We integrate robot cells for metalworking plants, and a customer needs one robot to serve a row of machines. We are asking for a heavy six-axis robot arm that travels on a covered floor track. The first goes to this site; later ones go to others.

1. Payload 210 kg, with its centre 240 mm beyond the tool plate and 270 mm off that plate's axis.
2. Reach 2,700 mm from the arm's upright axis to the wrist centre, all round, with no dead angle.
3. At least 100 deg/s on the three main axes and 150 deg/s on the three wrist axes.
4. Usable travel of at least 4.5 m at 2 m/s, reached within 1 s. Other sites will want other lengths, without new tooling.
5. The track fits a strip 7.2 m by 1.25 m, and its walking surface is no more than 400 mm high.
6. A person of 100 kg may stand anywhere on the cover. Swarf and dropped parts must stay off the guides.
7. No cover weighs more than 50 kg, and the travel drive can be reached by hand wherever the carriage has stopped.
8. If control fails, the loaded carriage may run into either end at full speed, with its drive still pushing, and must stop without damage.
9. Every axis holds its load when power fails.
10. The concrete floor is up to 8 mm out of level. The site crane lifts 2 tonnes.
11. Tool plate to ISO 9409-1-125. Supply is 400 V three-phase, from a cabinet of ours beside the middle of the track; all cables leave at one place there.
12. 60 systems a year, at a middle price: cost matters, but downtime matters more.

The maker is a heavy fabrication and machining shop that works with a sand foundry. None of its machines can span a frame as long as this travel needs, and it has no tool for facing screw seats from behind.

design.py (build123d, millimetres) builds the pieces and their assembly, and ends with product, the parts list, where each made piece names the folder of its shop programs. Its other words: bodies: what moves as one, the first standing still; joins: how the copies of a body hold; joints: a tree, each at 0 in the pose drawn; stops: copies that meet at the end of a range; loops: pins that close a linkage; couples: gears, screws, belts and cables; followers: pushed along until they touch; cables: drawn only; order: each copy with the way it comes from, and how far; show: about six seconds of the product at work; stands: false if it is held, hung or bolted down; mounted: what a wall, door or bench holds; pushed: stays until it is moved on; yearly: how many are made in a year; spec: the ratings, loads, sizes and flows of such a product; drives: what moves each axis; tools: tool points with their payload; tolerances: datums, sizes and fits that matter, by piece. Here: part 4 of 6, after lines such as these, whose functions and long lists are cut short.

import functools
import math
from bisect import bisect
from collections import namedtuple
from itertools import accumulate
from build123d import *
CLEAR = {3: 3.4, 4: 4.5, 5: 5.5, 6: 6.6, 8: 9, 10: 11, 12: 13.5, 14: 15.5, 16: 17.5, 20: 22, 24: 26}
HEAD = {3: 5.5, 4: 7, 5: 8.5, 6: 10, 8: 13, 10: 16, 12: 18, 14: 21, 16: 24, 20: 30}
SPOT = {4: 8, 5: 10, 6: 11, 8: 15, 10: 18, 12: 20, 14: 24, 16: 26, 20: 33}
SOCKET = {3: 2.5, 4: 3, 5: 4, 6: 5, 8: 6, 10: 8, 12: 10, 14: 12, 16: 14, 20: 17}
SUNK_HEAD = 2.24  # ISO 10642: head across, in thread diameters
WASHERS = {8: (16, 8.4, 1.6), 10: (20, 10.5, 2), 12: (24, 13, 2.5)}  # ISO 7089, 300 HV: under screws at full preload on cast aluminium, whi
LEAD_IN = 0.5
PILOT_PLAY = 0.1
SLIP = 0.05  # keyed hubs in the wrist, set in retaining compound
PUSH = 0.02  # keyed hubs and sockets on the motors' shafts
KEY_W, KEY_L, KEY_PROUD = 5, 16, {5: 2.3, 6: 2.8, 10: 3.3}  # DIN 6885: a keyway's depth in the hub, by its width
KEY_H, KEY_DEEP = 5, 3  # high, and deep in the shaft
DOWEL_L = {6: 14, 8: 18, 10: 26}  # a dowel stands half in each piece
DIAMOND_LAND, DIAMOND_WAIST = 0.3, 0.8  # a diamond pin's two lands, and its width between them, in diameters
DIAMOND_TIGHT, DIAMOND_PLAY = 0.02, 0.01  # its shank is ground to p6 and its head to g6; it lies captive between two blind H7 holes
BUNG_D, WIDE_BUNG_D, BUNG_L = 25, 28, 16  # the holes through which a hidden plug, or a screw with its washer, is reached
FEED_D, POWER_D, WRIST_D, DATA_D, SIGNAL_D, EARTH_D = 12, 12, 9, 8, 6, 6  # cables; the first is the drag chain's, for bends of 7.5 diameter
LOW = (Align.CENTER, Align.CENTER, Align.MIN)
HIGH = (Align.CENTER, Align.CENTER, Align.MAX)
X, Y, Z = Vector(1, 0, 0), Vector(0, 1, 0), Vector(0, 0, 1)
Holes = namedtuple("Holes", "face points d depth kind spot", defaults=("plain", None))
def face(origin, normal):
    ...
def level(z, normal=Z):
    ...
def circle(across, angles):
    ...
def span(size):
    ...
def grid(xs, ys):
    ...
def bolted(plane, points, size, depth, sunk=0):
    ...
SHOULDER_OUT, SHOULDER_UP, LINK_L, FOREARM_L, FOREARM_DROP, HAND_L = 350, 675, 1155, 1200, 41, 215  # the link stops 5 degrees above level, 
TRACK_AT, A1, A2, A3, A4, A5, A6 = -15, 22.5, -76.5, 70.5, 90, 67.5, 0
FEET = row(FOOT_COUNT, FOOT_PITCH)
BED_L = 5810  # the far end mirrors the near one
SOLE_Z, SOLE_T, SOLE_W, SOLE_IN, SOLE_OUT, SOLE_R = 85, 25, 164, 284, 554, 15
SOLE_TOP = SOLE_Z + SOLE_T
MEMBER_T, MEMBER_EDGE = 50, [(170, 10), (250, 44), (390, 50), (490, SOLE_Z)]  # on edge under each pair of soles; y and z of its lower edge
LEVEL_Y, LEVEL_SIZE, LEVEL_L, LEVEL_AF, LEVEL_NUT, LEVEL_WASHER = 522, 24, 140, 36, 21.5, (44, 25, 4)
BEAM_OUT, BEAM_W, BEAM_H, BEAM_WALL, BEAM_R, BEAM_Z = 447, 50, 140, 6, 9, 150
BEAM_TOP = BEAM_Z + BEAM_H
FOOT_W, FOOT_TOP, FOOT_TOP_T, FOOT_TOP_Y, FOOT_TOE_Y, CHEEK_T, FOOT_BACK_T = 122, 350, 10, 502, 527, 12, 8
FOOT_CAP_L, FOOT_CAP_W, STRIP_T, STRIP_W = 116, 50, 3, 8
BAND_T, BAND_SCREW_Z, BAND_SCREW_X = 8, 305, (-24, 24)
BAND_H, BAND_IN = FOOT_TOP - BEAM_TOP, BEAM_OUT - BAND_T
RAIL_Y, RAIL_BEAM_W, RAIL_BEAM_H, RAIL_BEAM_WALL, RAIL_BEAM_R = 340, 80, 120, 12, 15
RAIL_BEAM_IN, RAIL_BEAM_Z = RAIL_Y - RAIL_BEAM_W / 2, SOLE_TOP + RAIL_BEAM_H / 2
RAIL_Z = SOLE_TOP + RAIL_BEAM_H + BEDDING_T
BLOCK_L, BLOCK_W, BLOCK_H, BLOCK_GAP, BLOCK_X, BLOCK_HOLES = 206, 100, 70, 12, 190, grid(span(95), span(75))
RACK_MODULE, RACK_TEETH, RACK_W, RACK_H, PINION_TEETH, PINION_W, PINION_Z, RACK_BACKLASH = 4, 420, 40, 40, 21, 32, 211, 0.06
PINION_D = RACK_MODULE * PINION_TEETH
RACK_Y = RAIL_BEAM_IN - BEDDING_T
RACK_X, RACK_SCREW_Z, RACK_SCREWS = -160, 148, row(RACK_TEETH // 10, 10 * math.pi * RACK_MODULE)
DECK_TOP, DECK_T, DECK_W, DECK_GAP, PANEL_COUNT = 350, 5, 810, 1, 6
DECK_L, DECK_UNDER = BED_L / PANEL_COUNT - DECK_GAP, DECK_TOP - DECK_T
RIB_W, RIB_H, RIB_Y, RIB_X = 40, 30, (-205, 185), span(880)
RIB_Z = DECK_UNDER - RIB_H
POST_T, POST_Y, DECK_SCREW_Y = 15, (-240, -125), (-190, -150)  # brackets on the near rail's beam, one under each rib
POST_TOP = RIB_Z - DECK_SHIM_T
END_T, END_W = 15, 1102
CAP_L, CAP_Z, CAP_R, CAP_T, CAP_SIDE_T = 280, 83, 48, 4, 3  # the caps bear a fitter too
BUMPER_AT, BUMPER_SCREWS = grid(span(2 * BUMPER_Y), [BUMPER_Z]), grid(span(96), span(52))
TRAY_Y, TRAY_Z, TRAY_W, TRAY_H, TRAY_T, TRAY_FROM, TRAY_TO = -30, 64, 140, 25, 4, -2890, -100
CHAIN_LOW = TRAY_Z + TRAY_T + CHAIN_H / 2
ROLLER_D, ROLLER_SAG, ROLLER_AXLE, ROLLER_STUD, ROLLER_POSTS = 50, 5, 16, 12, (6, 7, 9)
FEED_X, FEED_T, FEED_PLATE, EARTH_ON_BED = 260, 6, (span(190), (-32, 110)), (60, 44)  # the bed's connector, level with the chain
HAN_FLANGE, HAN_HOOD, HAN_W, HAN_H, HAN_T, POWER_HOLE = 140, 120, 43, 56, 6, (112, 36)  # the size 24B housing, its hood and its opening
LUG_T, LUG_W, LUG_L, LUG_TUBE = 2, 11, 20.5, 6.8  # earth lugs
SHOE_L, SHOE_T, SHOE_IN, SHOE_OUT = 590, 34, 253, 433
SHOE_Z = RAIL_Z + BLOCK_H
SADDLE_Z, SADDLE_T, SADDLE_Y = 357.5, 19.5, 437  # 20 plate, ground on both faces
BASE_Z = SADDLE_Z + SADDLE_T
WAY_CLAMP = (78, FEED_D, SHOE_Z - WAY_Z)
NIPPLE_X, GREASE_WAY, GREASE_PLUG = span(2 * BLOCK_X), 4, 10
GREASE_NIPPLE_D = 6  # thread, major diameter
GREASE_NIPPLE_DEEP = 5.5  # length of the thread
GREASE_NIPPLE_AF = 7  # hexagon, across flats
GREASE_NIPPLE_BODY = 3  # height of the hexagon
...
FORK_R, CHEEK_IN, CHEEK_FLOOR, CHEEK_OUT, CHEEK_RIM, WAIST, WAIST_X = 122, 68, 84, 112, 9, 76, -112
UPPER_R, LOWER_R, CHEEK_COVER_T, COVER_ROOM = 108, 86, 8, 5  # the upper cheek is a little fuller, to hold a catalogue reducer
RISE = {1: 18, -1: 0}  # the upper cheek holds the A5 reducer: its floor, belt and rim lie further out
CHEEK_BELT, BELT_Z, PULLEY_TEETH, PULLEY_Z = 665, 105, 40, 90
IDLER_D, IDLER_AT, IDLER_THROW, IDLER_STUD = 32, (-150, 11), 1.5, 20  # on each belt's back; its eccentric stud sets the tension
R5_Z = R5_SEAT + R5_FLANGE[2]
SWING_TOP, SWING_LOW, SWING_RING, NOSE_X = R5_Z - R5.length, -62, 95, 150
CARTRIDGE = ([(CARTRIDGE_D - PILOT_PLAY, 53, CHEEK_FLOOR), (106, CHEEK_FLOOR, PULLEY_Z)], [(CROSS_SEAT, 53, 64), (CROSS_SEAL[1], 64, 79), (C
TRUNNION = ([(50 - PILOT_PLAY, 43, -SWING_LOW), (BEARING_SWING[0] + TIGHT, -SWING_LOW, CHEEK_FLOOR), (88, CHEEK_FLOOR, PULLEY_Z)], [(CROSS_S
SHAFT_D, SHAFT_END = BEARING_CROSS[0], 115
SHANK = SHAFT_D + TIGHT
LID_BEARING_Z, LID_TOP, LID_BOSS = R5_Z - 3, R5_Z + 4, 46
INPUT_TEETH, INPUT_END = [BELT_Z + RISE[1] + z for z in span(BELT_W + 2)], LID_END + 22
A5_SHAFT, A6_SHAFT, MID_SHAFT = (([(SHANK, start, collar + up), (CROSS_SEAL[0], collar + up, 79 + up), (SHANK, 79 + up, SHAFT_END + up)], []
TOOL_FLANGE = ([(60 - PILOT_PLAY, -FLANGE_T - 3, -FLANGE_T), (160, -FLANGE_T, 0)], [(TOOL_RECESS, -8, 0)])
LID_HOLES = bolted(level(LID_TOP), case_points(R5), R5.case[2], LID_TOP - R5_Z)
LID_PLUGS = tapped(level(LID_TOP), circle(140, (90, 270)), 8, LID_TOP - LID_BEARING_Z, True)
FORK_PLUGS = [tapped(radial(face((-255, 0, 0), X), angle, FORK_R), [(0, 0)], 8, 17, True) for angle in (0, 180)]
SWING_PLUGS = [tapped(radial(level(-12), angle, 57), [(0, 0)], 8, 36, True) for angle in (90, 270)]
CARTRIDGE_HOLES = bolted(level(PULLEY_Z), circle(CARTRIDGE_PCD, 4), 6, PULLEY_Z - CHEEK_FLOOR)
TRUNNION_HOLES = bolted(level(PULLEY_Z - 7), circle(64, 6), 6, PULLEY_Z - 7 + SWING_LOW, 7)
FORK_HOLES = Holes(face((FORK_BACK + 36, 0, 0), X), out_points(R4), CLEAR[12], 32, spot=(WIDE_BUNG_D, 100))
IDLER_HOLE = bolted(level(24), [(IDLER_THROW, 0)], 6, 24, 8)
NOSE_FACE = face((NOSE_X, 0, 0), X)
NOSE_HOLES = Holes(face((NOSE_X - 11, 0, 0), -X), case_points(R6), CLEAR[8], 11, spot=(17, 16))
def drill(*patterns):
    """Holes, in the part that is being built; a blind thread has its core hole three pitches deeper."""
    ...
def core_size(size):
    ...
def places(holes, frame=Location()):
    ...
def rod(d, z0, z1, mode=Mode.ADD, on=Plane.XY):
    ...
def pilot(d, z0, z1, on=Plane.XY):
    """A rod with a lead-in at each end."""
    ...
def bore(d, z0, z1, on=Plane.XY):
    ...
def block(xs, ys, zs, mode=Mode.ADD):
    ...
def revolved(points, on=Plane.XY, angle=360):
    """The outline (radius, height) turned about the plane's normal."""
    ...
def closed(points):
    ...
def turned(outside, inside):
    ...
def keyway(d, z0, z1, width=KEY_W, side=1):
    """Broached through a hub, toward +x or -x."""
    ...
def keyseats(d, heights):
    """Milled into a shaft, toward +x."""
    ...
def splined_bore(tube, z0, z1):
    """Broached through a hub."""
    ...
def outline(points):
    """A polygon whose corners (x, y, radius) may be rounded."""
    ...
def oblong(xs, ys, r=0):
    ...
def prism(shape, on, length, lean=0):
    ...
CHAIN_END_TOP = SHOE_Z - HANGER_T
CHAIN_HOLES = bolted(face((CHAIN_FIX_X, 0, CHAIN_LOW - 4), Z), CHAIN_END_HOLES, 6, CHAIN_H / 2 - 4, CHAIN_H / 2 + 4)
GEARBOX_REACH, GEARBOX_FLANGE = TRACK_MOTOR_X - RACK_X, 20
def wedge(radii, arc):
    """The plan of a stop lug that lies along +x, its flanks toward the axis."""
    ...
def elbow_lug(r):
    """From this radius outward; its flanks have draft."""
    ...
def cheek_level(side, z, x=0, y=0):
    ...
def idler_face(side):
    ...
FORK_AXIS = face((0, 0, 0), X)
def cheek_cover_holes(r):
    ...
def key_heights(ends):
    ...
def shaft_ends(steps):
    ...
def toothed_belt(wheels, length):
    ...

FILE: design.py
def make_rear_belt():
    return toothed_belt([(x, 0, REAR_OD / 2 + PITCH_RISE) for x in (0, WRIST_PITCH)], REAR_BELT)


IDLER_ZS = [BELT_Z - CHEEK_FLOOR + z for z in span(BELT_W + 3)]


def make_idler_stud():
    with BuildPart() as stud:
        rod(IDLER_STUD + 2, 0, IDLER_ZS[1] + 2)
        add(revolved(oblong((IDLER_STUD / 2, IDLER_STUD), (IDLER_ZS[0] - 0.05, IDLER_ZS[1] + 0.05))), mode=Mode.SUBTRACT)
        block(span(3), span(IDLER_D), (IDLER_ZS[1] + 0.5, IDLER_ZS[1] + 2), Mode.SUBTRACT)  # for the setting key
        drill(IDLER_HOLE)
    return stud.part


def make_idler_roller():
    return turned([(IDLER_D, *IDLER_ZS)], [(IDLER_STUD + 0.06, *IDLER_ZS)])


def make_key():
    with BuildPart() as key:
        with BuildSketch(Plane((0, 0, 0), x_dir=Z, z_dir=X)):
            SlotOverall(KEY_L, KEY_W)
        extrude(amount=KEY_H)
    return key.part


THIN_BEARINGS = (BEARING_A4, BEARING_A5, BEARING_ROOT, BEARING_ROD, BEARING_SWING, BEARING_INNER, BEARING_OUTER)


def ring_between(size):
    return size[0] + 0.32 * (size[1] - size[0])


def make_inner_ring(size):
    with BuildPart() as ring:
        rod(ring_between(size), 0, size[2])
        if size in THIN_BEARINGS:  # with its row of balls
            rod(ring_between(size) + size[2] / 2, 0.3 * size[2], 0.7 * size[2])
        bore(size[0], 0, size[2])
    return ring.part


def make_outer_ring(size):
    with BuildPart() as ring:
        rod(size[1], 0, size[2])
        chamfer(ring.edges().filter_by(GeomType.CIRCLE), 0.3)
        bore(ring_between(size) + 0.5, 0, size[2])
        if size in THIN_BEARINGS:
            bore(ring_between(size) + size[2] / 2 + 0.04, 0.3 * size[2] - 0.02, 0.7 * size[2] + 0.02)
    return ring.part


# ================================================================== servo motors: flange face at z = 0, shaft toward -z, plugs toward +x
def keyed_end(d, z0, z1, width):
    rod(d, z0, z1)
    block((0, d / 2 + KEY_PROUD[width] - 0.3), span(width), (z0 + 4, z1 - 4))


def socket_for(m, at, way):
    """The keyed bore that takes a motor's shaft, whose flange is at z = at."""
    zs = sorted((at, at + way * (m.shaft_l + 1)))
    bore(m.shaft + PUSH, *zs)
    keyway(m.shaft, *zs, m.key)


def input_bearing(d, z, seat=False, on=Plane.XY):
    """What holds a reducer's input when the motor is pulled out: a collar on the shaft, or its seat."""
    play = 0.05 * seat
    rod(d + 6 + 2 * play, z - play, z + 4 + play, Mode.SUBTRACT if seat else Mode.ADD, on)


def motor_flange(m):
    with BuildSketch() as shape:
        Rectangle(m.side, m.side)
        Circle(m.corner / 2, mode=Mode.INTERSECT)
    return shape.sketch


def motor_section(m):
    groove = m.pcd / math.sqrt(8) - SPOT[m.screw] / 2 - 1
    with BuildSketch() as shape:
        Rectangle(m.side, m.side)
        with GridLocations(m.side + 2 * groove, m.side + 2 * groove, 2, 2):
            RectangleRounded(m.side, m.side, SPOT[m.screw] / 2, mode=Mode.SUBTRACT)
        chamfer([v for v in shape.vertices() if abs(max(abs(v.X), abs(v.Y)) - m.side / 2) < 0.01], m.side / 30)
    return shape.sketch


def motor_holes(m):
    return bolted(level(m.flange), motor_points(m), m.screw, m.flange)


def make_motor_housing(m):
    with BuildPart() as housing:
        extrude(motor_flange(m), m.flange)
        extrude(motor_section(m), m.length)
        pilot(m.spigot, -SPIGOT_H, 2)
        bore(m.shaft + 8.1, -SPIGOT_H, m.length)  # the rotor's two bearings
        bore(m.side - 26, 24, m.length - 52)
        bore(m.side - 36, m.length - 38, m.length)
        drill(motor_holes(m))
    return housing.part


def make_motor_stator(m):
    with BuildPart() as stator:
        rod(m.side - 26, 28, m.length - 56)
        bore(m.rotor + 2, 0, m.length)
    return stator.part


def make_motor_rotor(m):
    with BuildPart() as rotor:
        keyed_end(m.shaft, -m.shaft_l, -6, m.key)
        rod(m.shaft, -6, -SPIGOT_H)
        rod(m.shaft + 8, -SPIGOT_H, m.length - 38)
        rod(m.shaft + 16, 24.05, m.length - 52.05)
        rod(m.rotor, 36, m.length - 64)
        rod(16, m.length - 38, m.length + 26)
    return rotor.part


def make_motor_brake(m):
    with BuildPart() as brake:
        rod(m.side - 36, m.length - 36, m.length - 2)
        bore(16.4, 0, m.length)
    return brake.part


def make_motor_resolver(m):
    with BuildPart() as resolver:
        rod(52, m.length + 4, m.length + 26)
        bore(16.6, 0, m.length + 30)
    return resolver.part


def plug_points(m):
    """Where the power and the resolver cable leave, toward -z."""
    return [(m.side / 2 + 15, s * m.side / 7, m.length - 22) for s in (-1, 1)]


def make_motor_cap(m, flush=False):
    top = m.length + m.cap
    with BuildPart() as cap:
        if flush:
            extrude(level(m.length) * motor_section(m), m.cap - 4)
            with BuildSketch(level(top - 4)):
                RegularPolygon(0.47 * m.side, 8, major_radius=False, rotation=22.5)
            extrude(amount=4)
            rod(0.62 * m.side, top, top + 2)  # a ring, and a hub round the plug
            bore(0.52 * m.side, top, top + 2)
            rod(0.28 * m.side, top, top + 3)
            heads = circle(0.9 * m.side, [22.5 + 45 * k for k in range(8)])
        else:
            with BuildSketch(level(m.length)):
                RegularPolygon(0.42 * m.side, 8, major_radius=False, rotation=22.5)
            extrude(amount=m.cap)
            chamfer(cap.edges().group_by(Axis.Z)[-1], m.side / 25)
            with Locations(*((x, y, m.length) for x, y in circle(min(0.78 * m.side, m.pcd - SPOT[m.screw] - m.side / 7), 4))):
                Cylinder(m.side / 14, 0.6 * m.cap, align=LOW)
            heads = []
        for x, y in heads:
            rod(9, top, top + 3, on=face((x, y, 0), Z))
        bore(m.side / 6, top - 6, top + 3)  # the plug over the shaft's end
        for x, y, z in plug_points(m):
            block((m.side / 4, x + 12), (y - 12, y + 12), (m.length + 4, m.length + 30))
            rod(24, z, m.length + 4, on=face((x, y, 0), Z))
        bore(52, m.length, m.length + 30)
    return cap.part


# ================================================================== cycloidal reducers: case, seal, carrier, cranks with their discs, input
R4_COLLAR = -6


def stack(r):
    """Where the carrier begins, and where the discs begin and end."""
    start = r.gears[1] + 2
    return start, start + r.disc + 3, start + 3 * r.disc + 4


def post_points(r):
    return out_points(r) if r in (R1, R5, R6) else circle(r.out[0] - 8, threes(-18, 18))


def crank_points(r):
    return circle(2 * r.crank, (0, 120, 240))


def seal_room(r):
    return (7, 13) if r is R1 else (r.length - 11, r.length - 7) if r is not R6 else (r.length - 6, r.length - 2)


def make_reducer_case(r):
    start, d0, d1 = stack(r)
    flange, spigot, holes = {R1.body: (None, None, [R1_TAPS]), R2.body: (R2_FLANGE, R2_SPIGOT, [R2_HOLES, R2_MOTOR_TAPS]), R3.body: (R3_FLANGE, R3_SPIGOT, [R3_HOLES]),
                             R4.body: (R4_FLANGE, R4_SPIGOT, [R4_HOLES]), R5.body: (R5_FLANGE, None, [R5_HOLES]), R6.body: (None, R6_SPIGOT, [R6_TAPS])}[r.body]
    shaft, collar = {R2.body: (R2.sun, 2), R3.body: (24, 2), R4.body: (R4.sun, R4_COLLAR)}.get(r.body, (0, 0))
    with BuildPart() as case:
        pilot(r.body, *((7, r.length) if r is R1 else (0, seal_room(r)[1])))
        if flange:
            rod(*flange)
        if spigot:
            pilot(spigot[0], -spigot[1], 2)
        if r is R6:  # a lip round the tool flange
            add(revolved([(81, r.length - 4), (r.body / 2, r.length - 4), (r.body / 2, r.length + 9), (84, r.length + 14), (81, r.length + 14)]))
        bore(r.carrier + 0.1, r.gears[0] - (4 if r in (R2, R3) else 3) if shaft else -R6_SPIGOT[1], r.length)
        bore(r.carrier + 8.1, start + 1.95, d0 - 2.95)  # the main bearing
        bore(r.carrier + 8, d0 - 1, d1 + 1)  # the ring of pins
        bore(r.carrier + 14, *seal_room(r))
        if r is R2:
            bore(MAIN_MOTOR.spigot + PILOT_PLAY, -spigot[1], 4 - spigot[1])
        if shaft:  # an end wall, with the input's bearing and lip seal
            bore(shaft + 1, -spigot[1], r.gears[0])
            input_bearing(shaft, collar, True)
        drill(*holes, *CASE_PORTS.get(r.body, []), CASE_PINS[REDUCERS.index(r)], *([CASE_GAUGES[r.body]] if r.body in CASE_GAUGES else []))
    return case.part


def make_reducer_seal(r):
    with BuildPart() as seal:
        rod(r.carrier + 14, *seal_room(r))
        bore(r.carrier, *seal_room(r))
    return seal.part


def make_reducer_carrier(r):
    start, d0, d1 = stack(r)
    end = r.length - 2 * (r is R1)
    with BuildPart() as carrier:
        rod(r.carrier, start, d0 - 1)
        rod(r.carrier + 8, start + 2, d0 - 3)
        pilot(r.carrier, d1 + 1, end)
        with Locations(*((x, y, d0 - 1) for x, y in post_points(r))):
            Cylinder(CLEAR[r.out[2]] / 2 + 2.5, d1 - d0 + 2, align=LOW)
        if r is R1:  # the centre gear's room, and the tube for the harness
            pilot(r.carrier, 0, start + 2)
            bore(300, 8, start)
            bore(50, 0, r.gears[0], face((-MOTOR1_X, 0, 0), Z))
            input_bearing(48, 2, True, face((-MOTOR1_X, 0, 0), Z))
            rod(r.bore + 12, 0, end)
            drill(Holes(level(8), circle(2 * A1_PORT_R, [180 - A1_PORT_ANGLE]), core_size(GREASE_PLUG), 8))
        if r is R4:  # a sleeve keeps the grease from the shafts
            rod(r.bore + 3, start, end)
        with Locations(*((x, y, start) for x, y in crank_points(r))):
            Cylinder(0.7 * r.disc, d1 + 5 - start, align=LOW, mode=Mode.SUBTRACT)
        bore(r.bore, min(start, 0), end if r in (R1, R4) else d1 + 3)
        if r is R4:
            bore(BEARING_ROOT[1] + SLIP, end - BEARING_ROOT[2], end)  # the ring slides in and is set in retaining compound: a press would load the reducer's bearings
            bore(48, end - BEARING_ROOT[2] - 2, end)
        if r in (R5, R6):
            input_bearing(r.bore, start + 3, True)
        if r is R6:
            bore(TOOL_FLANGE[0][0][0] + PILOT_PLAY, end - 4, end)
        drill({R1.body: R1_HOLES, R2.body: R2_TAPS, R3.body: R3_TAPS, R4.body: R4_TAPS, R5.body: R5_OUT_HOLES, R6.body: R6_OUT_HOLES}[r.body], CARRIER_PINS[REDUCERS.index(r)])
    return carrier.part


def make_reducer_discs(r):
    start, d0, d1 = stack(r)
    throw = r.disc / 10
    with BuildPart() as discs:
        for z, side in ((d0, 1), (d1 - r.disc, -1)):
            with BuildSketch(level(z)):
                with Locations((side * throw, 0)):
                    Circle(r.carrier / 2 + 3.8 - throw)
                    Circle(r.bore / 2 + 8 * (r is R1) + 2 * (r is R4) + 2 * throw, mode=Mode.SUBTRACT)
                    with Locations(*post_points(r)):
                        Circle(CLEAR[r.out[2]] / 2 + 2.7 + throw, mode=Mode.SUBTRACT)
            extrude(amount=r.disc)
        with Locations(*((x, y, r.gears[0]) for x, y in crank_points(r))):
            Cylinder(0.7 * r.disc, d1 + 5 - r.gears[0], align=LOW)
            Cylinder(r.crank - r.sun / 2 + (0.5 if r is R1 else -0.5), r.gears[1] - r.gears[0], align=LOW)
        if r is R1:
            add(revolved([(r.bore / 2 + 6, 10), (-MOTOR1_X - 20.5, 10), (-MOTOR1_X - 20.5, 22), (r.sun / 2, 22), (r.sun / 2, r.gears[1]), (r.bore / 2 + 6, r.gears[1])]))
    return discs.part


INPUT_ENDS = [(R5_Z - INPUT_END, R5_Z - LID_BEARING_Z), (16 - NOSE_X, 40 + SHIM_T - NOSE_X)]  # tip and shoulder, of A5 and A6


def make_reducer_input(r):
    with BuildPart() as gear:
        if r is R1:
            top = COLUMN_SEAT_Z - MOTOR1_Z
            rod(48, top + 5, 8)
            rod(40, 8, 22)
            input_bearing(48, 2)
            socket_for(MAIN_MOTOR, top, 1)
        elif r is R2:
            rod(r.sun, 5 - R2_SPIGOT[1], 50)
            input_bearing(r.sun, 2)
            socket_for(MAIN_MOTOR, -R2_SPIGOT[1], 1)
        elif r is R3:
            top = BARREL_Y - MOTOR3_Y
            rod(48, top + 5, top + 60)
            rod(24, top + 60, r.gears[0])
            input_bearing(24, 2)
            rod(r.sun, *r.gears)
            socket_for(MAIN_MOTOR, top, 1)
        elif r is R4:
            rod(r.sun, -26, r.gears[1])
            input_bearing(r.sun, R4_COLLAR)
            splined_bore(A4_TUBE, -26, 5)
            bore(r.bore, 5, r.gears[1])
        else:
            tip, shoulder = INPUT_ENDS[r is R6]
            rod(SHANK, tip, shoulder)
            keyseats(SHAFT_D, [tip + KEY_FROM_END])
            rod(r.bore - 0.1, shoulder, stack(r)[1])
            rod(r.sun, *r.gears)
            input_bearing(r.bore, stack(r)[0] + 3)
    return gear.part


# ================================================================== the balancer, along x from its pivot on the column
PIVOT = Vector(PIVOT_X, 0, PIVOT_Z)
LUG = Vector(SHOULDER_OUT, 0, SHOULDER_UP) + Vector(LUG_AT[0], 0, LUG_AT[1]).rotate(Axis.Y, A2 + 90)
BALANCER_L = (LUG - PIVOT).length
BALANCER_ROOM = (CYLINDER_FROM + 14, CYLINDER_TO - 40)
ACROSS = face((0, 0, 0), Y)


def make_balancer_barrel():
    with BuildPart() as barrel:
        rod(2 * EYE_R, *span(EYE_W), on=ACROSS)
        block((0, CYLINDER_FROM), span(EYE_W), span(1.6 * EYE_R))
        rod(CYLINDER_D, CYLINDER_FROM, CYLINDER_TO, on=FORK_AXIS)
        block((BOTTLE_AT[0] - 28, GAUGE_AT[0] + 12), (-36, 18), (20, VALVE_Z))  # valve block
        bore(CYLINDER_BORE, *BALANCER_ROOM, FORK_AXIS)
        bore(ROD_D + 0.06, BALANCER_ROOM[1], CYLINDER_TO, FORK_AXIS)
        bore(PIN_D, *span(EYE_W), ACROSS)
        drill(*BALANCER_TAPS)
    return barrel.part


def make_balancer_rod():
    with BuildPart() as piston:
        rod(2 * EYE_R, *span(EYE_W), on=ACROSS)
        rod(ROD_D, -ROD_L, 0, on=FORK_AXIS)
        rod(CYLINDER_BORE - 0.06, -ROD_L, PISTON_L - ROD_L, on=FORK_AXIS)
        bore(PIN_D, *span(EYE_W), ACROSS)
    return piston.part


def make_gas_bottle():
    r, wall, neck = BOTTLE_D / 2, 8, 39
    with BuildPart() as bottle:
        with BuildSketch(Plane.XY.offset(BOTTLE_AT[2])):
            with Locations(BOTTLE_AT[:2]):
                Circle(r)
                Rectangle(62, neck, align=Align.MIN)
                Rectangle(78, 22, align=Align.MIN)  # filling valve under its cap
                Circle(r - wall, mode=Mode.SUBTRACT)
                Rectangle(4 * r, 2 * r, align=(Align.CENTER, Align.MAX), mode=Mode.SUBTRACT)
        revolve(axis=Axis(BOTTLE_AT, X))
        stem = BALANCER_TAPS[0].face.shift_origin((*BOTTLE_AT[:2], VALVE_Z))
        rod(36, 0, BOTTLE_AT[2] - VALVE_Z - r + wall - 1, on=stem)
        rod(20, -9, 0, on=stem)
        bore(12, -9, r, stem)
    return bottle.part

def make_gauge():
    x, y, z = GAUGE_AT
    with BuildPart() as gauge:
        block((x - 7, x + 7), (y - 7, -20), (VALVE_Z, 70))
        rod(10, VALVE_Z - 7, VALVE_Z, on=face((*BALANCER_TAPS[1].points[0], 0), Z))
        rod(13, 70, z, on=face((x, y, 0), Z))
        rod(GAUGE_D, -14, 14, on=face(GAUGE_AT, X))
        bore(GAUGE_D - 8, 10, 14, face(GAUGE_AT, X))
    return gauge.part


def make_pin_washer():
    return turned(*PIN_CAP)


# ================================================================== buffers, connectors and fasteners
STOP_HOLE = bolted(level(12), [(0, 0)], 10, 12, 20)


def make_elbow_buffer():
    (r0, r1), slope = BUFFER_R, math.tan(math.radians(BUFFER_ARC / 2))
    side = [(r0, r0 * slope), (HEAD_DOG[0][1], HEAD_DOG[0][1] * slope), (r1, ELBOW_BOSS_W / 2)]
    with BuildPart() as buffer:
        add(prism(outline([*((r, -t) for r, t in side), *side[::-1]]), BUFFER_FRAME.offset(-BUFFER_Y[1]), BUFFER_Y[1] - BUFFER_Y[0]))
        chamfer(buffer.edges().group_by(Axis.Y)[0].sort_by(Axis((0, 0, 0), BUFFER_FRAME.x_dir))[1:], 6)
        add(elbow_lug(r0 - 10), mode=Mode.SUBTRACT)
        drill(ELBOW_BUFFER_HOLES._replace(face=BUFFER_FACE))
    return buffer.part


def make_shoulder_buffer():
    with BuildPart() as buffer:
        add(revolved(oblong(SHOULDER_BUFFER_R, SHOULDER_BUFFER_Z), Plane.XY.rotated((0, 0, -SHOULDER_BUFFER_ARC / 2)), SHOULDER_BUFFER_ARC))
        add(prism(wedge((SHOULDER_LUG_R[0] - 20, SHOULDER_LUG_R[1]), SHOULDER_LUG_ARC), Plane.XY, SHOULDER_LUG_H, 1.1), mode=Mode.SUBTRACT)
        drill(SHOULDER_BUFFER_HOLES)
    return buffer.part


def make_ring_buffer():
    with BuildPart() as buffer:
        block(span(DRAG_BUFFER_T), DRAG_HUB, span(DRAG_H))
        fillet(buffer.edges().filter_by(Axis.X), 4)
        bore(DRAG_ROD - 0.5, *span(DRAG_BUFFER_T), face((0, 0, 0), X))
    return buffer.part


def make_base_buffer():
    with BuildPart() as buffer:
        block(span(STOP_L), span(STOP_H), (8, 8 + STOP_T))
        rod(40, 0, 8)
        drill(STOP_HOLE)
    return buffer.part


def make_sight_plug():
    with BuildPart() as plug:
        rod(16, -12, 0)
        rod(22, 0, 4)
        hexagon(8, -3, 4, Mode.SUBTRACT)
    return plug.part


def make_grease_nipple_nipple():
    lean = math.radians(GREASE_NIPPLE_ANGLE)
    along = (math.sin(lean), 0, math.cos(lean))
    with BuildPart() as nipple:
        Cylinder(GREASE_NIPPLE_D / 2, GREASE_NIPPLE_DEEP, align=(Align.CENTER, Align.CENTER, Align.MAX))
        chamfer(nipple.edges().group_by(Axis.Z)[0], 0.6)
        with BuildSketch():
            RegularPolygon(GREASE_NIPPLE_AF / 2, 6, major_radius=False, rotation=30)  # a flat faces +x
        extrude(amount=GREASE_NIPPLE_BODY)
        with BuildSketch(Plane(origin=(0, 0, GREASE_NIPPLE_Z), x_dir=(along[2], 0, -along[0]), z_dir=(0, -1, 0))):  # half the head
            f = GREASE_NIPPLE_OUT
            Polygon((0, 0), (3, 0), (3, f), (2.45, f + 1.4), (2.45, f + 2.8), (GREASE_NIPPLE_HEAD / 2, f + 3.8), (GREASE_NIPPLE_HEAD / 2, f + 4.9), (1.6, f + 7.5), (0, f + 7.5), align=None)
        revolve(axis=Axis((0, 0, GREASE_NIPPLE_Z), along))
        with Locations(Plane(origin=(0, 0, GREASE_NIPPLE_Z), x_dir=(along[2], 0, -along[0]), z_dir=along).offset(GREASE_NIPPLE_OUT + 7.5)):
            Cylinder(1, 1, mode=Mode.SUBTRACT)
            with Locations((0, 0, -0.9)):
                Sphere(0.9)  # the ball that closes it
        with Locations((0, 0, -GREASE_NIPPLE_DEEP)):
            Cylinder(1.25, GREASE_NIPPLE_DEEP + GREASE_NIPPLE_Z, align=(Align.CENTER, Align.CENTER, Align.MIN), mode=Mode.SUBTRACT)
    return nipple.part


def make_power_connector():
    with BuildPart() as connector:
        extrude(outline(oblong(span(HAN_FLANGE), span(HAN_W), 3)), HAN_T, dir=Z)
        extrude(outline(oblong(span(HAN_HOOD), span(HAN_W), 6)), HAN_H, dir=Z)
        drill(FEED_HOLES)
    return connector.part


def make_data_connector():
    with BuildPart() as connector:
        rod(DATA_HOLE, -PANEL_T - 12, 0)
        hexagon(32, 0, 4)
        rod(26, 4, 40)
    return connector.part


def grommet(hole, clear, wall):
    r, lip = hole / 2, hole / 2 + 0.4 * (hole - clear)
    return revolved([(clear / 2, -3), (lip, -3), (lip, 0), (r, 0), (r, wall), (lip, wall), (lip, wall + 3), (clear / 2, wall + 3)])


def make_grommet():
    return grommet(GROMMET_HOLE, GROMMET_HOLE - 10, COVER_T)


def make_lead_grommet():
    return grommet(LEAD_HOLE, SIGNAL_D, BOX_FLOOR)


def make_cable_bush():
    return turned([(BUSH_D, 0, BUSH_L)], [(HARNESS_D, 0, BUSH_L)])


def make_port_plug():
    return turned([(BUSH_D, 0, BUSH_L)], [])


def make_floor_bush():
    return turned([(R1.bore + BUSH_GRIP, 0, 2 * BUSH_L)], [(R1.bore - 12, 0, 2 * BUSH_L)])


def make_bung(d):
    return turned([(d + 0.6, 0, BUNG_L)], [])


def harness_clamp(wide, high, stand):
    """The cables run along x."""
    with BuildPart() as clamp:
        with BuildSketch(face((0, 0, stand), X)):
            RectangleRounded(wide + 10, high + 10, high / 2 + 4)
            RectangleRounded(wide, high, high / 2 - 1, mode=Mode.SUBTRACT)
        extrude(amount=CLAMP_W / 2, both=True)
        rod(14, 0, stand - high / 2 - 2)
        rod(8, -CLAMP_STUD, 0)
    return clamp.part


def make_base_clamp():
    return harness_clamp(*BASE_CLAMP)


def make_way_clamp():
    return harness_clamp(*WAY_CLAMP)


def make_elbow_clamp():
    return harness_clamp(*ELBOW_CLAMP)


def make_earth_lug():
    tube = face((0, 0, LUG_TUBE / 2), X)
    with BuildPart() as lug:
        rod(LUG_W, 0, LUG_T)
        block((0, LUG_L - 8), span(LUG_TUBE - 2), (0, LUG_T))
        rod(LUG_TUBE, LUG_L - 10, LUG_L, on=tube)
        bore(6.4, 0, LUG_T)
    return lug.part


def make_anchor_nut():
    with BuildPart() as nut:
        hexagon(10, 0, 5.2)
        rod(9.4, 5.2, 7)
        bore(6, 0, 7)
    return nut.part


def make_connector_nut():
    with BuildPart() as nut:
        hexagon(30, -PANEL_T - 4, -PANEL_T)
        bore(DATA_HOLE, -PANEL_T - 4, -PANEL_T)
    return nut.part


def make_standoff():
    with BuildPart() as standoff:
        hexagon(5.5, 0, STANDOFF_H)
        rod(3, -PANEL_T, 0)
        bore(3, 2, STANDOFF_H)
    return standoff.part


def hexagon(flats, z0, z1, mode=Mode.ADD):
    with BuildSketch(Plane.XY.offset(z0)) as shape:
        RegularPolygon(flats / 2, 6, major_radius=False)
    extrude(shape.sketch, z1 - z0, mode=mode)


def make_levelling_screw():
    return turned([(LEVEL_SIZE, -LEVEL_L, 0)], [])


def make_lock_nut():
    with BuildPart() as nut:
        hexagon(LEVEL_AF, 0, LEVEL_NUT)
        bore(LEVEL_SIZE, 0, LEVEL_NUT)
    return nut.part


def washer(d, hole, thick):
    with BuildPart() as ring:
        rod(d, 0, thick)
        bore(hole, 0, thick)
    return ring.part


def make_steady_sleeve(bearing):
    _, d, wide = bearing
    with BuildPart() as cup:
        rod(d + 2 * STEADY_SLEEVE_T, -STEADY_LIP, wide + STEADY_LIP)
        chamfer(cup.edges().sort_by(Axis.Z)[-1], LEAD_IN)
        bore(d - 2 * STEADY_BEAD[bearing], -STEADY_LIP, 0)
        bore(d, 0, wide)
        bore(d - 2 * STEADY_LIP, wide, wide + STEADY_LIP)
    return cup.part


def make_anchor_washer():
    return washer(*LEVEL_WASHER)


def make_shim_pack():
    return washer(21, SHAFT_D + 0.1, SHIM_T)


def make_circlip():
    groove, thick, _, wide = CIRCLIP
    with BuildPart() as ring:
        rod(groove + 1.5 * wide, 0, thick, on=face((-wide / 4, 0, 0), Z))
        block((groove / 2 - 2, groove / 2 + 7), span(16), (0, thick))
        bore(groove, 0, thick)
        block((0, groove), span(3), (0, thick), Mode.SUBTRACT)
        drill(Holes(level(thick), grid([groove / 2 + 4], span(9.5)), 2.5, thick))
    return ring.part


@functools.cache
def make_dowel(d, length):
    with BuildPart() as dowel:
        pilot(d, 0, length)
    return dowel.part


@functools.cache
def make_diamond_pin(d, length, shank):
    """Its head is relieved along x, toward the pilot or the round dowel that it pairs with."""
    land, waist = DIAMOND_LAND * d / 2, DIAMOND_WAIST * d / 2
    edge = math.sqrt(d * d / 4 - land * land)
    half = [(land, -d), (land, -edge), (waist, 0), (land, edge), (land, d)]
    with BuildPart() as pin:
        pilot(d + DIAMOND_TIGHT, 0, shank)
        pilot(d - DIAMOND_PLAY, shank, length)
        with BuildSketch(level(shank)):
            Circle(d)
            Polygon(*half, *((-x, -y) for x, y in half), align=None, mode=Mode.SUBTRACT)
        extrude(amount=length - shank, mode=Mode.SUBTRACT)
    return pin.part


@functools.cache
def make_screw(standard, size, length):
    with BuildPart() as screw:
        rod(size, -length, 0)
        if standard == "ISO4762":
            rod(HEAD[size], 0, size)
            chamfer(screw.edges().sort_by(Axis.Z)[-1], size / 10)
            top = size
        elif standard == "ISO7380":
            top = 0.55 * size
            add(revolved(closed([(0.95 * size, 0), (0.95 * size, 0.1 * size), (0.75 * size, 0.36 * size), (0.4 * size, top)])))
        elif standard == "ISO4026":
            top = 0
        else:
            Cone(0, SUNK_HEAD * size / 2, SUNK_HEAD * size / 2, align=HIGH)
            top = 0
        hexagon(SOCKET[size] * {"ISO4762": 1, "ISO4026": 0.6}.get(standard, 0.75), top - 0.45 * size, top, Mode.SUBTRACT)
    return screw.part


# ================================================================== where everything stands
def at(plane):
    return plane.location


CARRIAGE = Pos(TRACK_AT, 0, 0)
BASE = CARRIAGE * Pos(0, 0, BASE_Z)
COLUMN = BASE * Rot(0, 0, A1 - 90)
LINK_ARM = COLUMN * Pos(SHOULDER_OUT, 0, SHOULDER_UP) * Rot(0, A2 + 90, 0)
ARM_HOUSING = LINK_ARM * Pos(0, 0, LINK_L) * Rot(0, A3 - 90, 0)
FORK = ARM_HOUSING * Pos(FOREARM_L, 0, -FOREARM_DROP) * Rot(A4 - 90, 0, 0)
SWING = FORK * Rot(0, 0, A5)
FLANGE = SWING * at(face((HAND_L, 0, 0), X)) * Rot(0, 0, A6)
BARREL_AT = COLUMN * Pos(PIVOT_X, BALANCER_Y, PIVOT_Z) * Rot(0, -math.degrees(math.atan2((LUG - PIVOT).Z, (LUG - PIVOT).X)), 0)

SIDES = [Rot(0, 0, 0), Rot(0, 0, 180)]  # far and near; for the ends, right and left
FOOT_AT = [side * Pos(x, 0, 0) for side in SIDES for x in FEET]
PANELS = [Pos(x, 0, 0) for x in (*PANEL_X[:-2], PANEL_X[-1], PANEL_X[-2])]  # the one that hooks at both ends is numbered last


def outward(y):
    return at(Plane((0, y, 0), x_dir=-X, z_dir=Y))


def across(x):
    return at(face((x, 0, 0), X))


END_AT = [side * across(BED_L / 2) for side in SIDES]
CAP_SIDE_AT = [side * at(face((BED_L / 2, y, 0), -Y)) for side in SIDES for y in (-END_W / 2, END_W / 2 + CAP_SIDE_T)]
RAIL_AT = [Pos(0, y, RAIL_Z) for y in (RAIL_Y, -RAIL_Y)]
SHOE_AT = [CARRIAGE * side * Pos(0, 0, SHOE_Z) for side in SIDES]
WEB_AT = [p * Pos(0, 0, SHOE_T) for p in SHOE_AT]
SADDLE_AT = CARRIAGE * Pos(0, 0, SADDLE_Z)
HOOK_RIB_AT, RIB_AT = ([p * Pos(x, 0, RIB_Z + RIB_H / 2) for p in PANELS] for x in RIB_X)
POST_AT = [across(x - POST_T / 2) for x in POST_X]
ROLLER_AT = [POST_AT[k] * at(ROLLER_TAP.face) for k in ROLLER_POSTS]
BUMPER_PLACES = [p * Pos(y, z, END_T) for p in END_AT for y, z in BUMPER_AT]
TRAY_AT, CHAIN_AT, RACK_AT = Pos(0, TRAY_Y, TRAY_Z), Pos(0, TRAY_Y, 0), Pos(RACK_X, RACK_Y, 0)
FEED_PLATE_AT = Pos(FEED_X, 0, CHAIN_LOW) * outward(BEAM_OUT)
FEED_AT = FEED_PLATE_AT * Pos(0, 0, FEED_T)
GEARBOX_AT = CARRIAGE * Pos(RACK_X, GEARBOX_Y, PINION_Z)
OUTPUT_AT = GEARBOX_AT * at(Plane((0, 0, 0), x_dir=(-Z).rotate(Axis.Y, math.degrees(2 * TRACK_AT / PINION_D)), z_dir=Y))
BRACKET_AT = CARRIAGE * at(face((RACK_X, SHOE_IN, PINION_Z), -Y))
HANGER_AT = CARRIAGE * Pos(HANGER_X, 0, SHOE_Z - HANGER_T)
SMALL_AT = [HANGER_AT * Pos(0, SWITCH_Y, 0), CARRIAGE * Pos(OILER_X, OILER_Y, SHOE_Z)]
PANEL_AT = BASE * at(PANEL_FACE)
POWER_PLUG_AT = PANEL_AT * Pos(*POWER_AT, PANEL_T)
BOX_AT = PANEL_AT * Pos(*BOARD_AT, 0) * Rot(0, 180, 0)
BOARD_PLACE = BOX_AT * Pos(0, 0, STANDOFF_H)
EARTH_AT = [FEED_AT * Pos(*EARTH_ON_BED, 0), PANEL_AT * Pos(*EARTH_ON_PANEL, PANEL_T) * Rot(0, 0, -90)]
STOOL_AT = COLUMN * Pos(MOTOR1_X, 0, COLUMN_SEAT_Z)
ADAPTER_AT = STOOL_AT * Pos(0, 0, STOOL_H)
PIN_AT = [frame * at(tap.face.offset(10)) for frame, tap in ((COLUMN, COLUMN_PIN_TAP), (LINK_ARM, LINK_PIN_TAP))]
COVER_AT = [LINK_ARM * at(HUB_BACK), LINK_ARM * at(HEAD_BACK)]
FOREARM_AT = ARM_HOUSING * at(face((0, 0, -FOREARM_DROP), X))
PLATE_AT = ARM_HOUSING * at(ARM_BACK_FACE)
SLIDE_AT = [PLATE_AT * side for side in SIDES[::-1]]  # for A4 and A5
DRAG_AT = BASE * Pos(0, DRAG_Y, DRAG_Z)
PORT_AT = [LINK_ARM * at(face((x, PORT_Y, z), -X)) for x, z in zip(PORT_WALLS, LINK_PORTS)]
IDLERS = [FORK * at(idler_face(s)) for s in (1, -1)]
CHEEK_AT = [FORK * at(cheek_level(s, CHEEK_OUT)) for s in (1, -1)]

# reducers: the case, and the carrier with its discs
R1_PLANE = Plane((0, 0, COLUMN_SEAT_Z), x_dir=-X, z_dir=-Z)
R4_PLANE, R5_PLANE = face((R4_X, 0, 0), X), level(R5_Z, -Z)
CASE_AT = [BASE * at(R1_PLANE), COLUMN * at(CHEEK_FACE), ARM_HOUSING * at(BARREL_FACE), FOREARM_AT * Pos(0, 0, FOREARM_L + R4_X), FORK * at(R5_PLANE), SWING * at(NOSE_FACE)]
CARRIER_AT = [COLUMN * at(R1_PLANE), LINK_ARM * at(face((0, CHEEK_Y, 0), -Y)), LINK_ARM * at(face((0, BARREL_Y, LINK_L), -Y)), FORK * at(R4_PLANE), SWING * at(R5_PLANE), FLANGE * Pos(0, 0, NOSE_X - HAND_L)]

# motors of the track, A1, A2 and A3; of A4, A5 and A6
MAIN_AT = [GEARBOX_AT * at(Plane((GEARBOX_REACH, 0, 0), x_dir=-Y, z_dir=X)), ADAPTER_AT * Pos(0, 0, ADAPTER_T),
           COLUMN * at(Plane((SHOULDER_OUT, CHEEK_Y + R2_SPIGOT[1], SHOULDER_UP), x_dir=-X, z_dir=Y)), ARM_HOUSING * at(MOTOR3_FACE) * Rot(0, 0, 180)]
WRIST_AT = [ARM_HOUSING * at(Plane((ARM_BACK - MOTOR_PLATE_T, 0, dz - FOREARM_DROP), x_dir=plugs, z_dir=-X)) for dz, plugs in ((WRIST_PITCH, Y), (-WRIST_PITCH, -Y), (0, -Y))]

# what turns in the wrist; +x is the way of each key
SHAFTS = ARM_HOUSING * at(Plane((0, 0, -FOREARM_DROP), x_dir=Z, z_dir=X))
MOTOR_PULLEY_AT = [SHAFTS * Pos(dx, 0, 0) * Rot(0, 0, 180 / REAR_TEETH) for dx in (WRIST_PITCH, -WRIST_PITCH)]
WRIST_ROTOR_AT = [p * Pos(0, 0, ARM_BACK - MOTOR_PLATE_T) * Rot(180, 0, 0) for p in (*MOTOR_PULLEY_AT, SHAFTS * Rot(0, 0, 180))]
APEX = SHAFTS * Pos(0, 0, FOREARM_L + BEVEL_X) * Rot(180, 0, 0)
HALF_TOOTH = 180 / SMALL_BEVEL[1]
MID_TURN = HALF_TOOTH * (A5 // HALF_TOOTH)
CROSS_AT = [FORK * at(Plane((BEVEL_X, 0, 0), x_dir=-X, z_dir=Z)), FORK * at(Plane((BEVEL_X, 0, 0), x_dir=-X, z_dir=-Z)) * Rot(0, 0, HALF_TOOTH), FORK * Rot(0, 0, MID_TURN) * Rot(180, 0, 0)]
NOSE_AT = SWING * at(Plane((0, 0, 0), x_dir=(-Z).rotate(Axis.X, HALF_TOOTH - A5 + MID_TURN), z_dir=X))
CARTRIDGE_AT = [FORK * at(cheek_level(s, 0, BEVEL_X)) for s in (1, -1)]
BELT_AT = [CROSS_AT[0] * Pos(0, 0, RISE[1]), *CROSS_AT[1:]]  # the pulleys on the three shafts
TRUNNION_AT = SWING * at(level(0, -Z))
INPUT_AT = [COLUMN * at(Plane((MOTOR1_X, 0, COLUMN_SEAT_Z), x_dir=X, z_dir=-Z)), CASE_AT[1] * Rot(0, 0, 180), MAIN_AT[3] * Rot(180, 0, 0) * Pos(0, 0, MOTOR3_Y - BARREL_Y),
            SHAFTS * Pos(0, 0, FOREARM_L + R4_X), CASE_AT[4], NOSE_AT * Pos(0, 0, NOSE_X)]
CROSS_BEARINGS = [*(p * Pos(0, 0, step[1]) for p, steps in zip(BELT_AT, (CARTRIDGE, CARTRIDGE, TRUNNION)) for step in steps[1][::2]), FORK * Pos(0, 0, LID_BEARING_Z)]
BEARINGS = {  # those at the gears' rooms are 2RS, with rubbing seals; cartridges, trunnion, lid and reducers go onto their seats with flange sealant
    "A4 pulley bearing": (BEARING_A4, "deep groove ball bearing 61812-2RZ", [SHAFTS * Pos(0, 0, BEARING_A4_X)]),
    "A5 pulley bearing": (BEARING_A5, "deep groove ball bearing 61809-2RZ", [SHAFTS * Pos(0, 0, A4_TEETH[0])]),
    "Root bearing": (BEARING_ROOT, "deep groove ball bearing 61808-2RS", [APEX * Pos(0, 0, 79)]),
    "Rod bearing": (BEARING_ROD, "deep groove ball bearing 61805-2RS", [APEX * Pos(0, 0, 28)]),
    "Cross bearing": (BEARING_CROSS, "deep groove ball bearing 6202-2RS", CROSS_BEARINGS),
    "Swing bearing": (BEARING_SWING, "deep groove ball bearing 16016-2RS", [TRUNNION_AT * Pos(0, 0, CHEEK_FLOOR - BEARING_SWING[2])]),
    "Nose bearing": (BEARING_NOSE, "BEARING 6005", [NOSE_AT * Pos(0, 0, 28)]),
    "Inner steady bearing": (BEARING_INNER, "deep groove ball bearing 61802-2Z", [SHAFTS * Pos(0, 0, x) for x in INNER_STEADY_X]),
    "Outer steady bearing": (BEARING_OUTER, "deep groove ball bearing 61806-2Z", [SHAFTS * Pos(0, 0, x) for x in OUTER_STEADY_X]),
}
KEYED = [(SHAFTS, A6_ROD_D, key_heights(A6_ENDS)), *((p, SHAFT_D, key_heights(shaft_ends(s))) for p, s in zip(CROSS_AT, (A5_SHAFT, A6_SHAFT, MID_SHAFT))),
         *((p, SHAFT_D, [tip + KEY_FROM_END]) for p, (tip, _) in zip(INPUT_AT[4:], INPUT_ENDS))]


def seats(holes, *frames):
    return [p for frame in frames for p in places(holes, frame)]


def on_washers(size, holes, frame):
    return [p * Pos(0, 0, WASHERS[size][2]) for p in seats(holes, frame)]


def pin_in(holes, frame, length, shank, facing=False):
    """For the last of these holes: across, long, the shank, and where it stands, +x away from the joint's middle; facing: the shank is in the other piece."""
    x, y = holes.points[-1]
    return holes.d, length, shank, [seats(holes, frame)[-1] * Rot(0, 0, math.degrees(math.atan2(y, x))) * Rot(180 * facing, 0, 0) * Pos(0, 0, -shank)]


CAP, BUTTON, SUNK, SET = "ISO4762", "ISO7380", "ISO10642", "ISO4026"
SCREWS = {
    "Rail screw": (CAP, 14, 50, seats(RAIL_HOLES, *RAIL_AT)),
    "Rack screw": (CAP, 10, 45, seats(RACK_HOLES, RACK_AT)),
    "Tray screw": (SUNK, 5, 16, seats(TRAY_HOLES, TRAY_AT)),
    "Anchor screw": (CAP, 6, 30, seats(CHAIN_HOLES, CHAIN_AT)),
    "Chain screw": (SUNK, 6, 20, seats(HANGER_HOLES[1], HANGER_AT)),
    "Post screw": (BUTTON, 8, 50, seats(RIB_HOLES, *RIB_AT[:-1])),
    "Bumper screw": (CAP, 10, 30, seats(BUMPER_HOLES, *BUMPER_PLACES)),
    "Guard screw": (SUNK, 5, 16, seats(GUARD_HOLES, SHOE_AT[0])),
    "Band screw": (CAP, 6, 16, seats(FOOT_BACK_HOLES, *(p * outward(BEAM_OUT) for p in FOOT_AT))),
    "Cap screw": (BUTTON, 5, 12, [p * Pos(x, y, 0) * (Rot(180, 0, 0) if k % 2 else Pos(0, 0, CAP_SIDE_T)) for k, p in enumerate(CAP_SIDE_AT) for x, y in CAP_SIDE_HOLES.points]),
    "Earth screw": (CAP, 6, 8, [p * Pos(0, 0, LUG_T) for p in EARTH_AT]),
    "Block screw": (CAP, 12, 40, seats(SHOE_HOLES, *SHOE_AT)),
    "Shoe plug": (SET, GREASE_PLUG, 8, seats(SHOE_PLUGS, *SHOE_AT)),
    "Web screw": (CAP, 12, 45, seats(SADDLE_WEB_HOLES, SADDLE_AT)),
    "Bracket screw": (CAP, 12, 35, seats(BRACKET_HOLES[0], BRACKET_AT)),
    "Gearbox screw": (CAP, 8, 20, seats(BRACKET_HOLES[1], BRACKET_AT)),
    "Hanger screw": (CAP, 8, 35, seats(SHOE_HANGER_HOLES, SHOE_AT[0])),
    "Switch screw": (CAP, 5, 20, seats(SWITCH_HOLES, *SMALL_AT)),
    "Main motor screw": (CAP, 12, 35, seats(motor_holes(MAIN_MOTOR), *MAIN_AT)),
    "Base screw": (CAP, 16, 35, seats(BASE_BOLT_HOLES, BASE)),
    "Plate screw": (CAP, 6, 20, seats(PANEL_HOLES, PANEL_AT)),
    "Connector screw": (CAP, 4, 12, seats(FEED_HOLES, FEED_AT, POWER_PLUG_AT)),
    "Box screw": (CAP, 4, 35, seats(BOX_HOLES, BOX_AT)),
    "Board screw": (CAP, 3, 6, [BOARD_PLACE * Pos(x, y, BOARD_T) for x, y in BOARD_HOLES]),
    "Stop screw": (CAP, 10, 25, seats(STOP_HOLE, *(BASE * at(f) for f in STOP_FACES))),
    "A1 case screw": (CAP, 12, 50, seats(BASE_CASE_HOLES, BASE)),
    "A1 carrier screw": (CAP, 16, 120, seats(R1_HOLES, CARRIER_AT[0])),
    "Stool screw": (SUNK, 5, 20, seats(STOOL_HOLES, STOOL_AT)),

    "Adapter screw": (CAP, 8, 20, seats(ADAPTER_HOLES[0], ADAPTER_AT)),
    "A2 case screw": (CAP, 12, 45, seats(R2_HOLES, CASE_AT[1])),
    "A2 carrier screw": (CAP, 16, 50, seats(HUB_HOLES, LINK_ARM)),
    "A3 case screw": (CAP, 10, 40, seats(R3_HOLES, CASE_AT[2])),
    "A3 carrier screw": (CAP, 16, 50, seats(HEAD_HOLES, LINK_ARM)),
    "Link cover screw": (BUTTON, 5, 12, seats(HUB_COVER_HOLES, COVER_AT[0]) + seats(HEAD_COVER_HOLES, COVER_AT[1])),
    "Pin screw": (CAP, 20, 100, [p * Pos(0, 0, PIN[0][-1][2] + PIN_CAP[0][0][2]) for p in PIN_AT]),
    "Buffer screw": (SUNK, 8, 30, seats(ELBOW_BUFFER_HOLES, ARM_HOUSING * at(BUFFER_FACE))),
    "Shoulder screw": (SUNK, 6, 20, seats(SHOULDER_BUFFER_HOLES, COLUMN * at(SHOULDER_LUG))),
    "Rod screw": (SET, 6, 12, [p * Pos(0, 0, DRAG_Z + DRAG_ROD / 2 + 12 - DRAG_LUG_TOP) for p in seats(DRAG_ROD_TAP, BASE)]),
    "Grease plug": (SET, 8, 8, [*(p * Pos(0, 0, -2) for holes, frame in ((FORK_PLUGS, FORK), (SWING_PLUGS, SWING)) for h in holes for p in seats(h, frame)), *(p * Pos(0, 0, 1) for p in seats(LID_PLUGS, FORK))]),  # set in thread sealant, which locks them
    "Reducer plug": (SET, GREASE_PLUG, 8, [p * Pos(0, 0, -1) for ports, frame in (*zip(CASE_PORTS.values(), CASE_AT), ([COLUMN_PORT], COLUMN)) for h in ports for p in seats(h, frame)]),
    "Forearm screw": (CAP, 10, 45, on_washers(10, FOREARM_HOLES, FOREARM_AT)),
    "Motor plate screw": (CAP, 8, 40, seats(MOTOR_PLATE_HOLES._replace(points=SLIDE_SCREWS), *SLIDE_AT) + seats(MOTOR_PLATE_HOLES, PLATE_AT)),
    "Wrist motor screw": (CAP, 6, 25, seats(motor_holes(WRIST_MOTOR), *WRIST_AT)),
    "Pulley screw": (SET, 6, 10, [p * Pos(0, 0, WRIST_MOTOR.shaft / 2 + 10 - PULLEY_TAP.face.origin.Y) for p in seats(PULLEY_TAP, *MOTOR_PULLEY_AT)]),
    "Keeper screw": (CAP, 5, 12, seats(KEEPER_HOLES, ARM_HOUSING * at(KEEPER_FACE))),
    "A4 case screw": (CAP, 8, 30, seats(R4_HOLES, CASE_AT[3])),
    "A4 carrier screw": (CAP, 12, 55, on_washers(12, FORK_HOLES, FORK)),
    "Cartridge screw": (CAP, 6, 16, seats(CARTRIDGE_HOLES, *CARTRIDGE_AT)),
    "A5 case screw": (CAP, 6, 35, seats(LID_HOLES, FORK)),
    "A5 carrier screw": (CAP, 12, 75, seats(R5_OUT_HOLES, CARRIER_AT[4])),
    "Trunnion screw": (CAP, 6, 35, seats(TRUNNION_HOLES, TRUNNION_AT)),
    "Idler screw": (CAP, 6, 35, seats(IDLER_HOLE, *IDLERS)),
    "Cheek screw": (BUTTON, 4, 16, seats(cheek_cover_holes(UPPER_R), CHEEK_AT[0]) + seats(cheek_cover_holes(LOWER_R), CHEEK_AT[1])),
    "A6 case screw": (CAP, 8, 25, on_washers(8, NOSE_HOLES, SWING)),
    "A6 carrier screw": (CAP, 10, 55, seats(R6_OUT_HOLES, CARRIER_AT[5])),
}
DOWELS = {  # across, long, and where each stands; each is tight in the first piece that takes it
    "Web dowel": (10, 45, [p * Pos(0, 0, -15) for p in seats(SHOE_WEB_HOLES[1], *SHOE_AT)]),
    "Bracket dowel": (10, 30, [p * Pos(0, 0, -15) for p in seats(SHOE_BRACKET_HOLES[1], SHOE_AT[0])]),
    "Base dowel": (SADDLE_PINS.d, BASE_PIN_L, [seats(SADDLE_PINS, SADDLE_AT)[0] * Pos(0, 0, -BASE_PIN_SHANK)]),
}
# a pilot, or the base's dowel, centres each joint; a diamond pin sets its angle and takes up the error in their distance
DIAMOND_PINS = {  # a carrier's is pressed into the bare link, so that no press bears on the reducer's bearings
    **{f"A{k + 1} {part} diamond pin": pin_in(h, frame, DOWEL_L[h.d], DOWEL_L[h.d] / 2, part == "carrier")
       for part, holes, frames in (("case", CASE_PINS, CASE_AT), ("carrier", CARRIER_PINS, CARRIER_AT)) for k, (h, frame) in enumerate(zip(holes, frames))},
    "Forearm diamond pin": pin_in(FOREARM_PINS[0], FOREARM_AT, DOWEL_L[8], DOWEL_L[8] / 2),
    "Base diamond pin": pin_in(SADDLE_PINS, SADDLE_AT, BASE_PIN_L, BASE_PIN_SHANK),
}
PLACES = {
    "Cross member": [across(x - MEMBER_T / 2) for x in FEET],
    "Sole": [p * Pos(0, 0, SOLE_Z) for p in FOOT_AT],
    **{name: [p * Pos(0, 0, RAIL_BEAM_Z - RAIL_Z)] for name, p in zip(("Rack beam", "Rail beam"), RAIL_AT)},
    "Far beam": [Pos(0, BEAM_OUT - BEAM_W / 2, BEAM_Z + BEAM_H / 2)],
    "Near beam": [Pos(0, BEAM_W / 2 - BEAM_OUT, BEAM_Z + BEAM_H / 2)],
    "Foot cheek": [p * across(x) for p in FOOT_AT for x in (-FOOT_W / 2, FOOT_W / 2 - CHEEK_T)],
    "Foot back": [p * outward(BEAM_OUT) for p in FOOT_AT],
    "Foot top": [p * Pos(0, 0, FOOT_TOP - FOOT_TOP_T) for p in FOOT_AT],
    "Foot cap": [p * Pos(0, BAND_IN + STRIP_W, FOOT_TOP) for p in FOOT_AT],
    "Levelling screw": [p * Pos(0, LEVEL_Y, LEVEL_L) for p in FOOT_AT],
    "Levelling nut": [p * Pos(0, LEVEL_Y, SOLE_Z - LEVEL_NUT) for p in FOOT_AT],
    "Anchor washer": [p * Pos(0, LEVEL_Y, SOLE_TOP) for p in FOOT_AT],
    "Lock nut": [p * Pos(0, LEVEL_Y, SOLE_TOP + LEVEL_WASHER[2]) for p in FOOT_AT],
    "Deck post": POST_AT,
    "Deck shim": [Pos(x, 0, POST_TOP) for x in POST_X[:-1]],
    "Roller axle": ROLLER_AT,
    "Chain roller": ROLLER_AT,
    "Reference flag": [Pos(x, POST_Y[1] + FLAG_T / 2, CHAIN_END_TOP + z) for x, z in zip(FLAG_X, SWITCH_HEADS)],
    "Feed plate": [FEED_PLATE_AT],
    "End plate": END_AT,
    "Cap hood": [side * Pos(BED_L / 2, 0, 0) for side in SIDES],
    "Cap side": CAP_SIDE_AT,
    "Bumper": BUMPER_PLACES,
    "Side band": [side * Rot(0, 0, 180) * Pos(0, BAND_T / 2 - BEAM_OUT, BEAM_TOP + BAND_H / 2) for side in SIDES],
    "Edge strip": [side * Pos(0, BAND_IN + STRIP_W / 2, FOOT_TOP + STRIP_T / 2) for side in SIDES],
    "Deck panel": [p * Pos(0, 0, DECK_UNDER) for p in PANELS],
    "Deck rib": RIB_AT[:-1],
    "Second hook rib": RIB_AT[-1:],
    "Hook rib": HOOK_RIB_AT,
    "Hook screw": [p * Pos(0, DECK_SCREW_Y[0], -RIB_H / 2) for p in (*HOOK_RIB_AT, RIB_AT[-1])],
    "Deck plug": [*(p * Pos(*HOOK_HOLE.points[0], DECK_UNDER) for p in PANELS), *(PANELS[-1] * Pos(x, y, DECK_UNDER) for x, y in DECK_HOLES.points)],
    "Deck spine": [p * Pos(0, y + dy, RIB_Z + RIB_H / 2) for p in PANELS for y, dy in zip(RIB_Y, span(RIB_H))],
    "Deck trim": [p * side * Pos(0, DECK_W / 2, DECK_TOP) for p in PANELS for side in SIDES],
    "Rail bedding": RAIL_AT,
    "Rack bedding": [RACK_AT],
    "Guide rail": RAIL_AT,
    "Guide block": [CARRIAGE * p * Pos(x, 0, 0) for p in RAIL_AT for x in (-BLOCK_X, BLOCK_X)],
    "Rack": [RACK_AT],
    "Chain tray": [TRAY_AT],
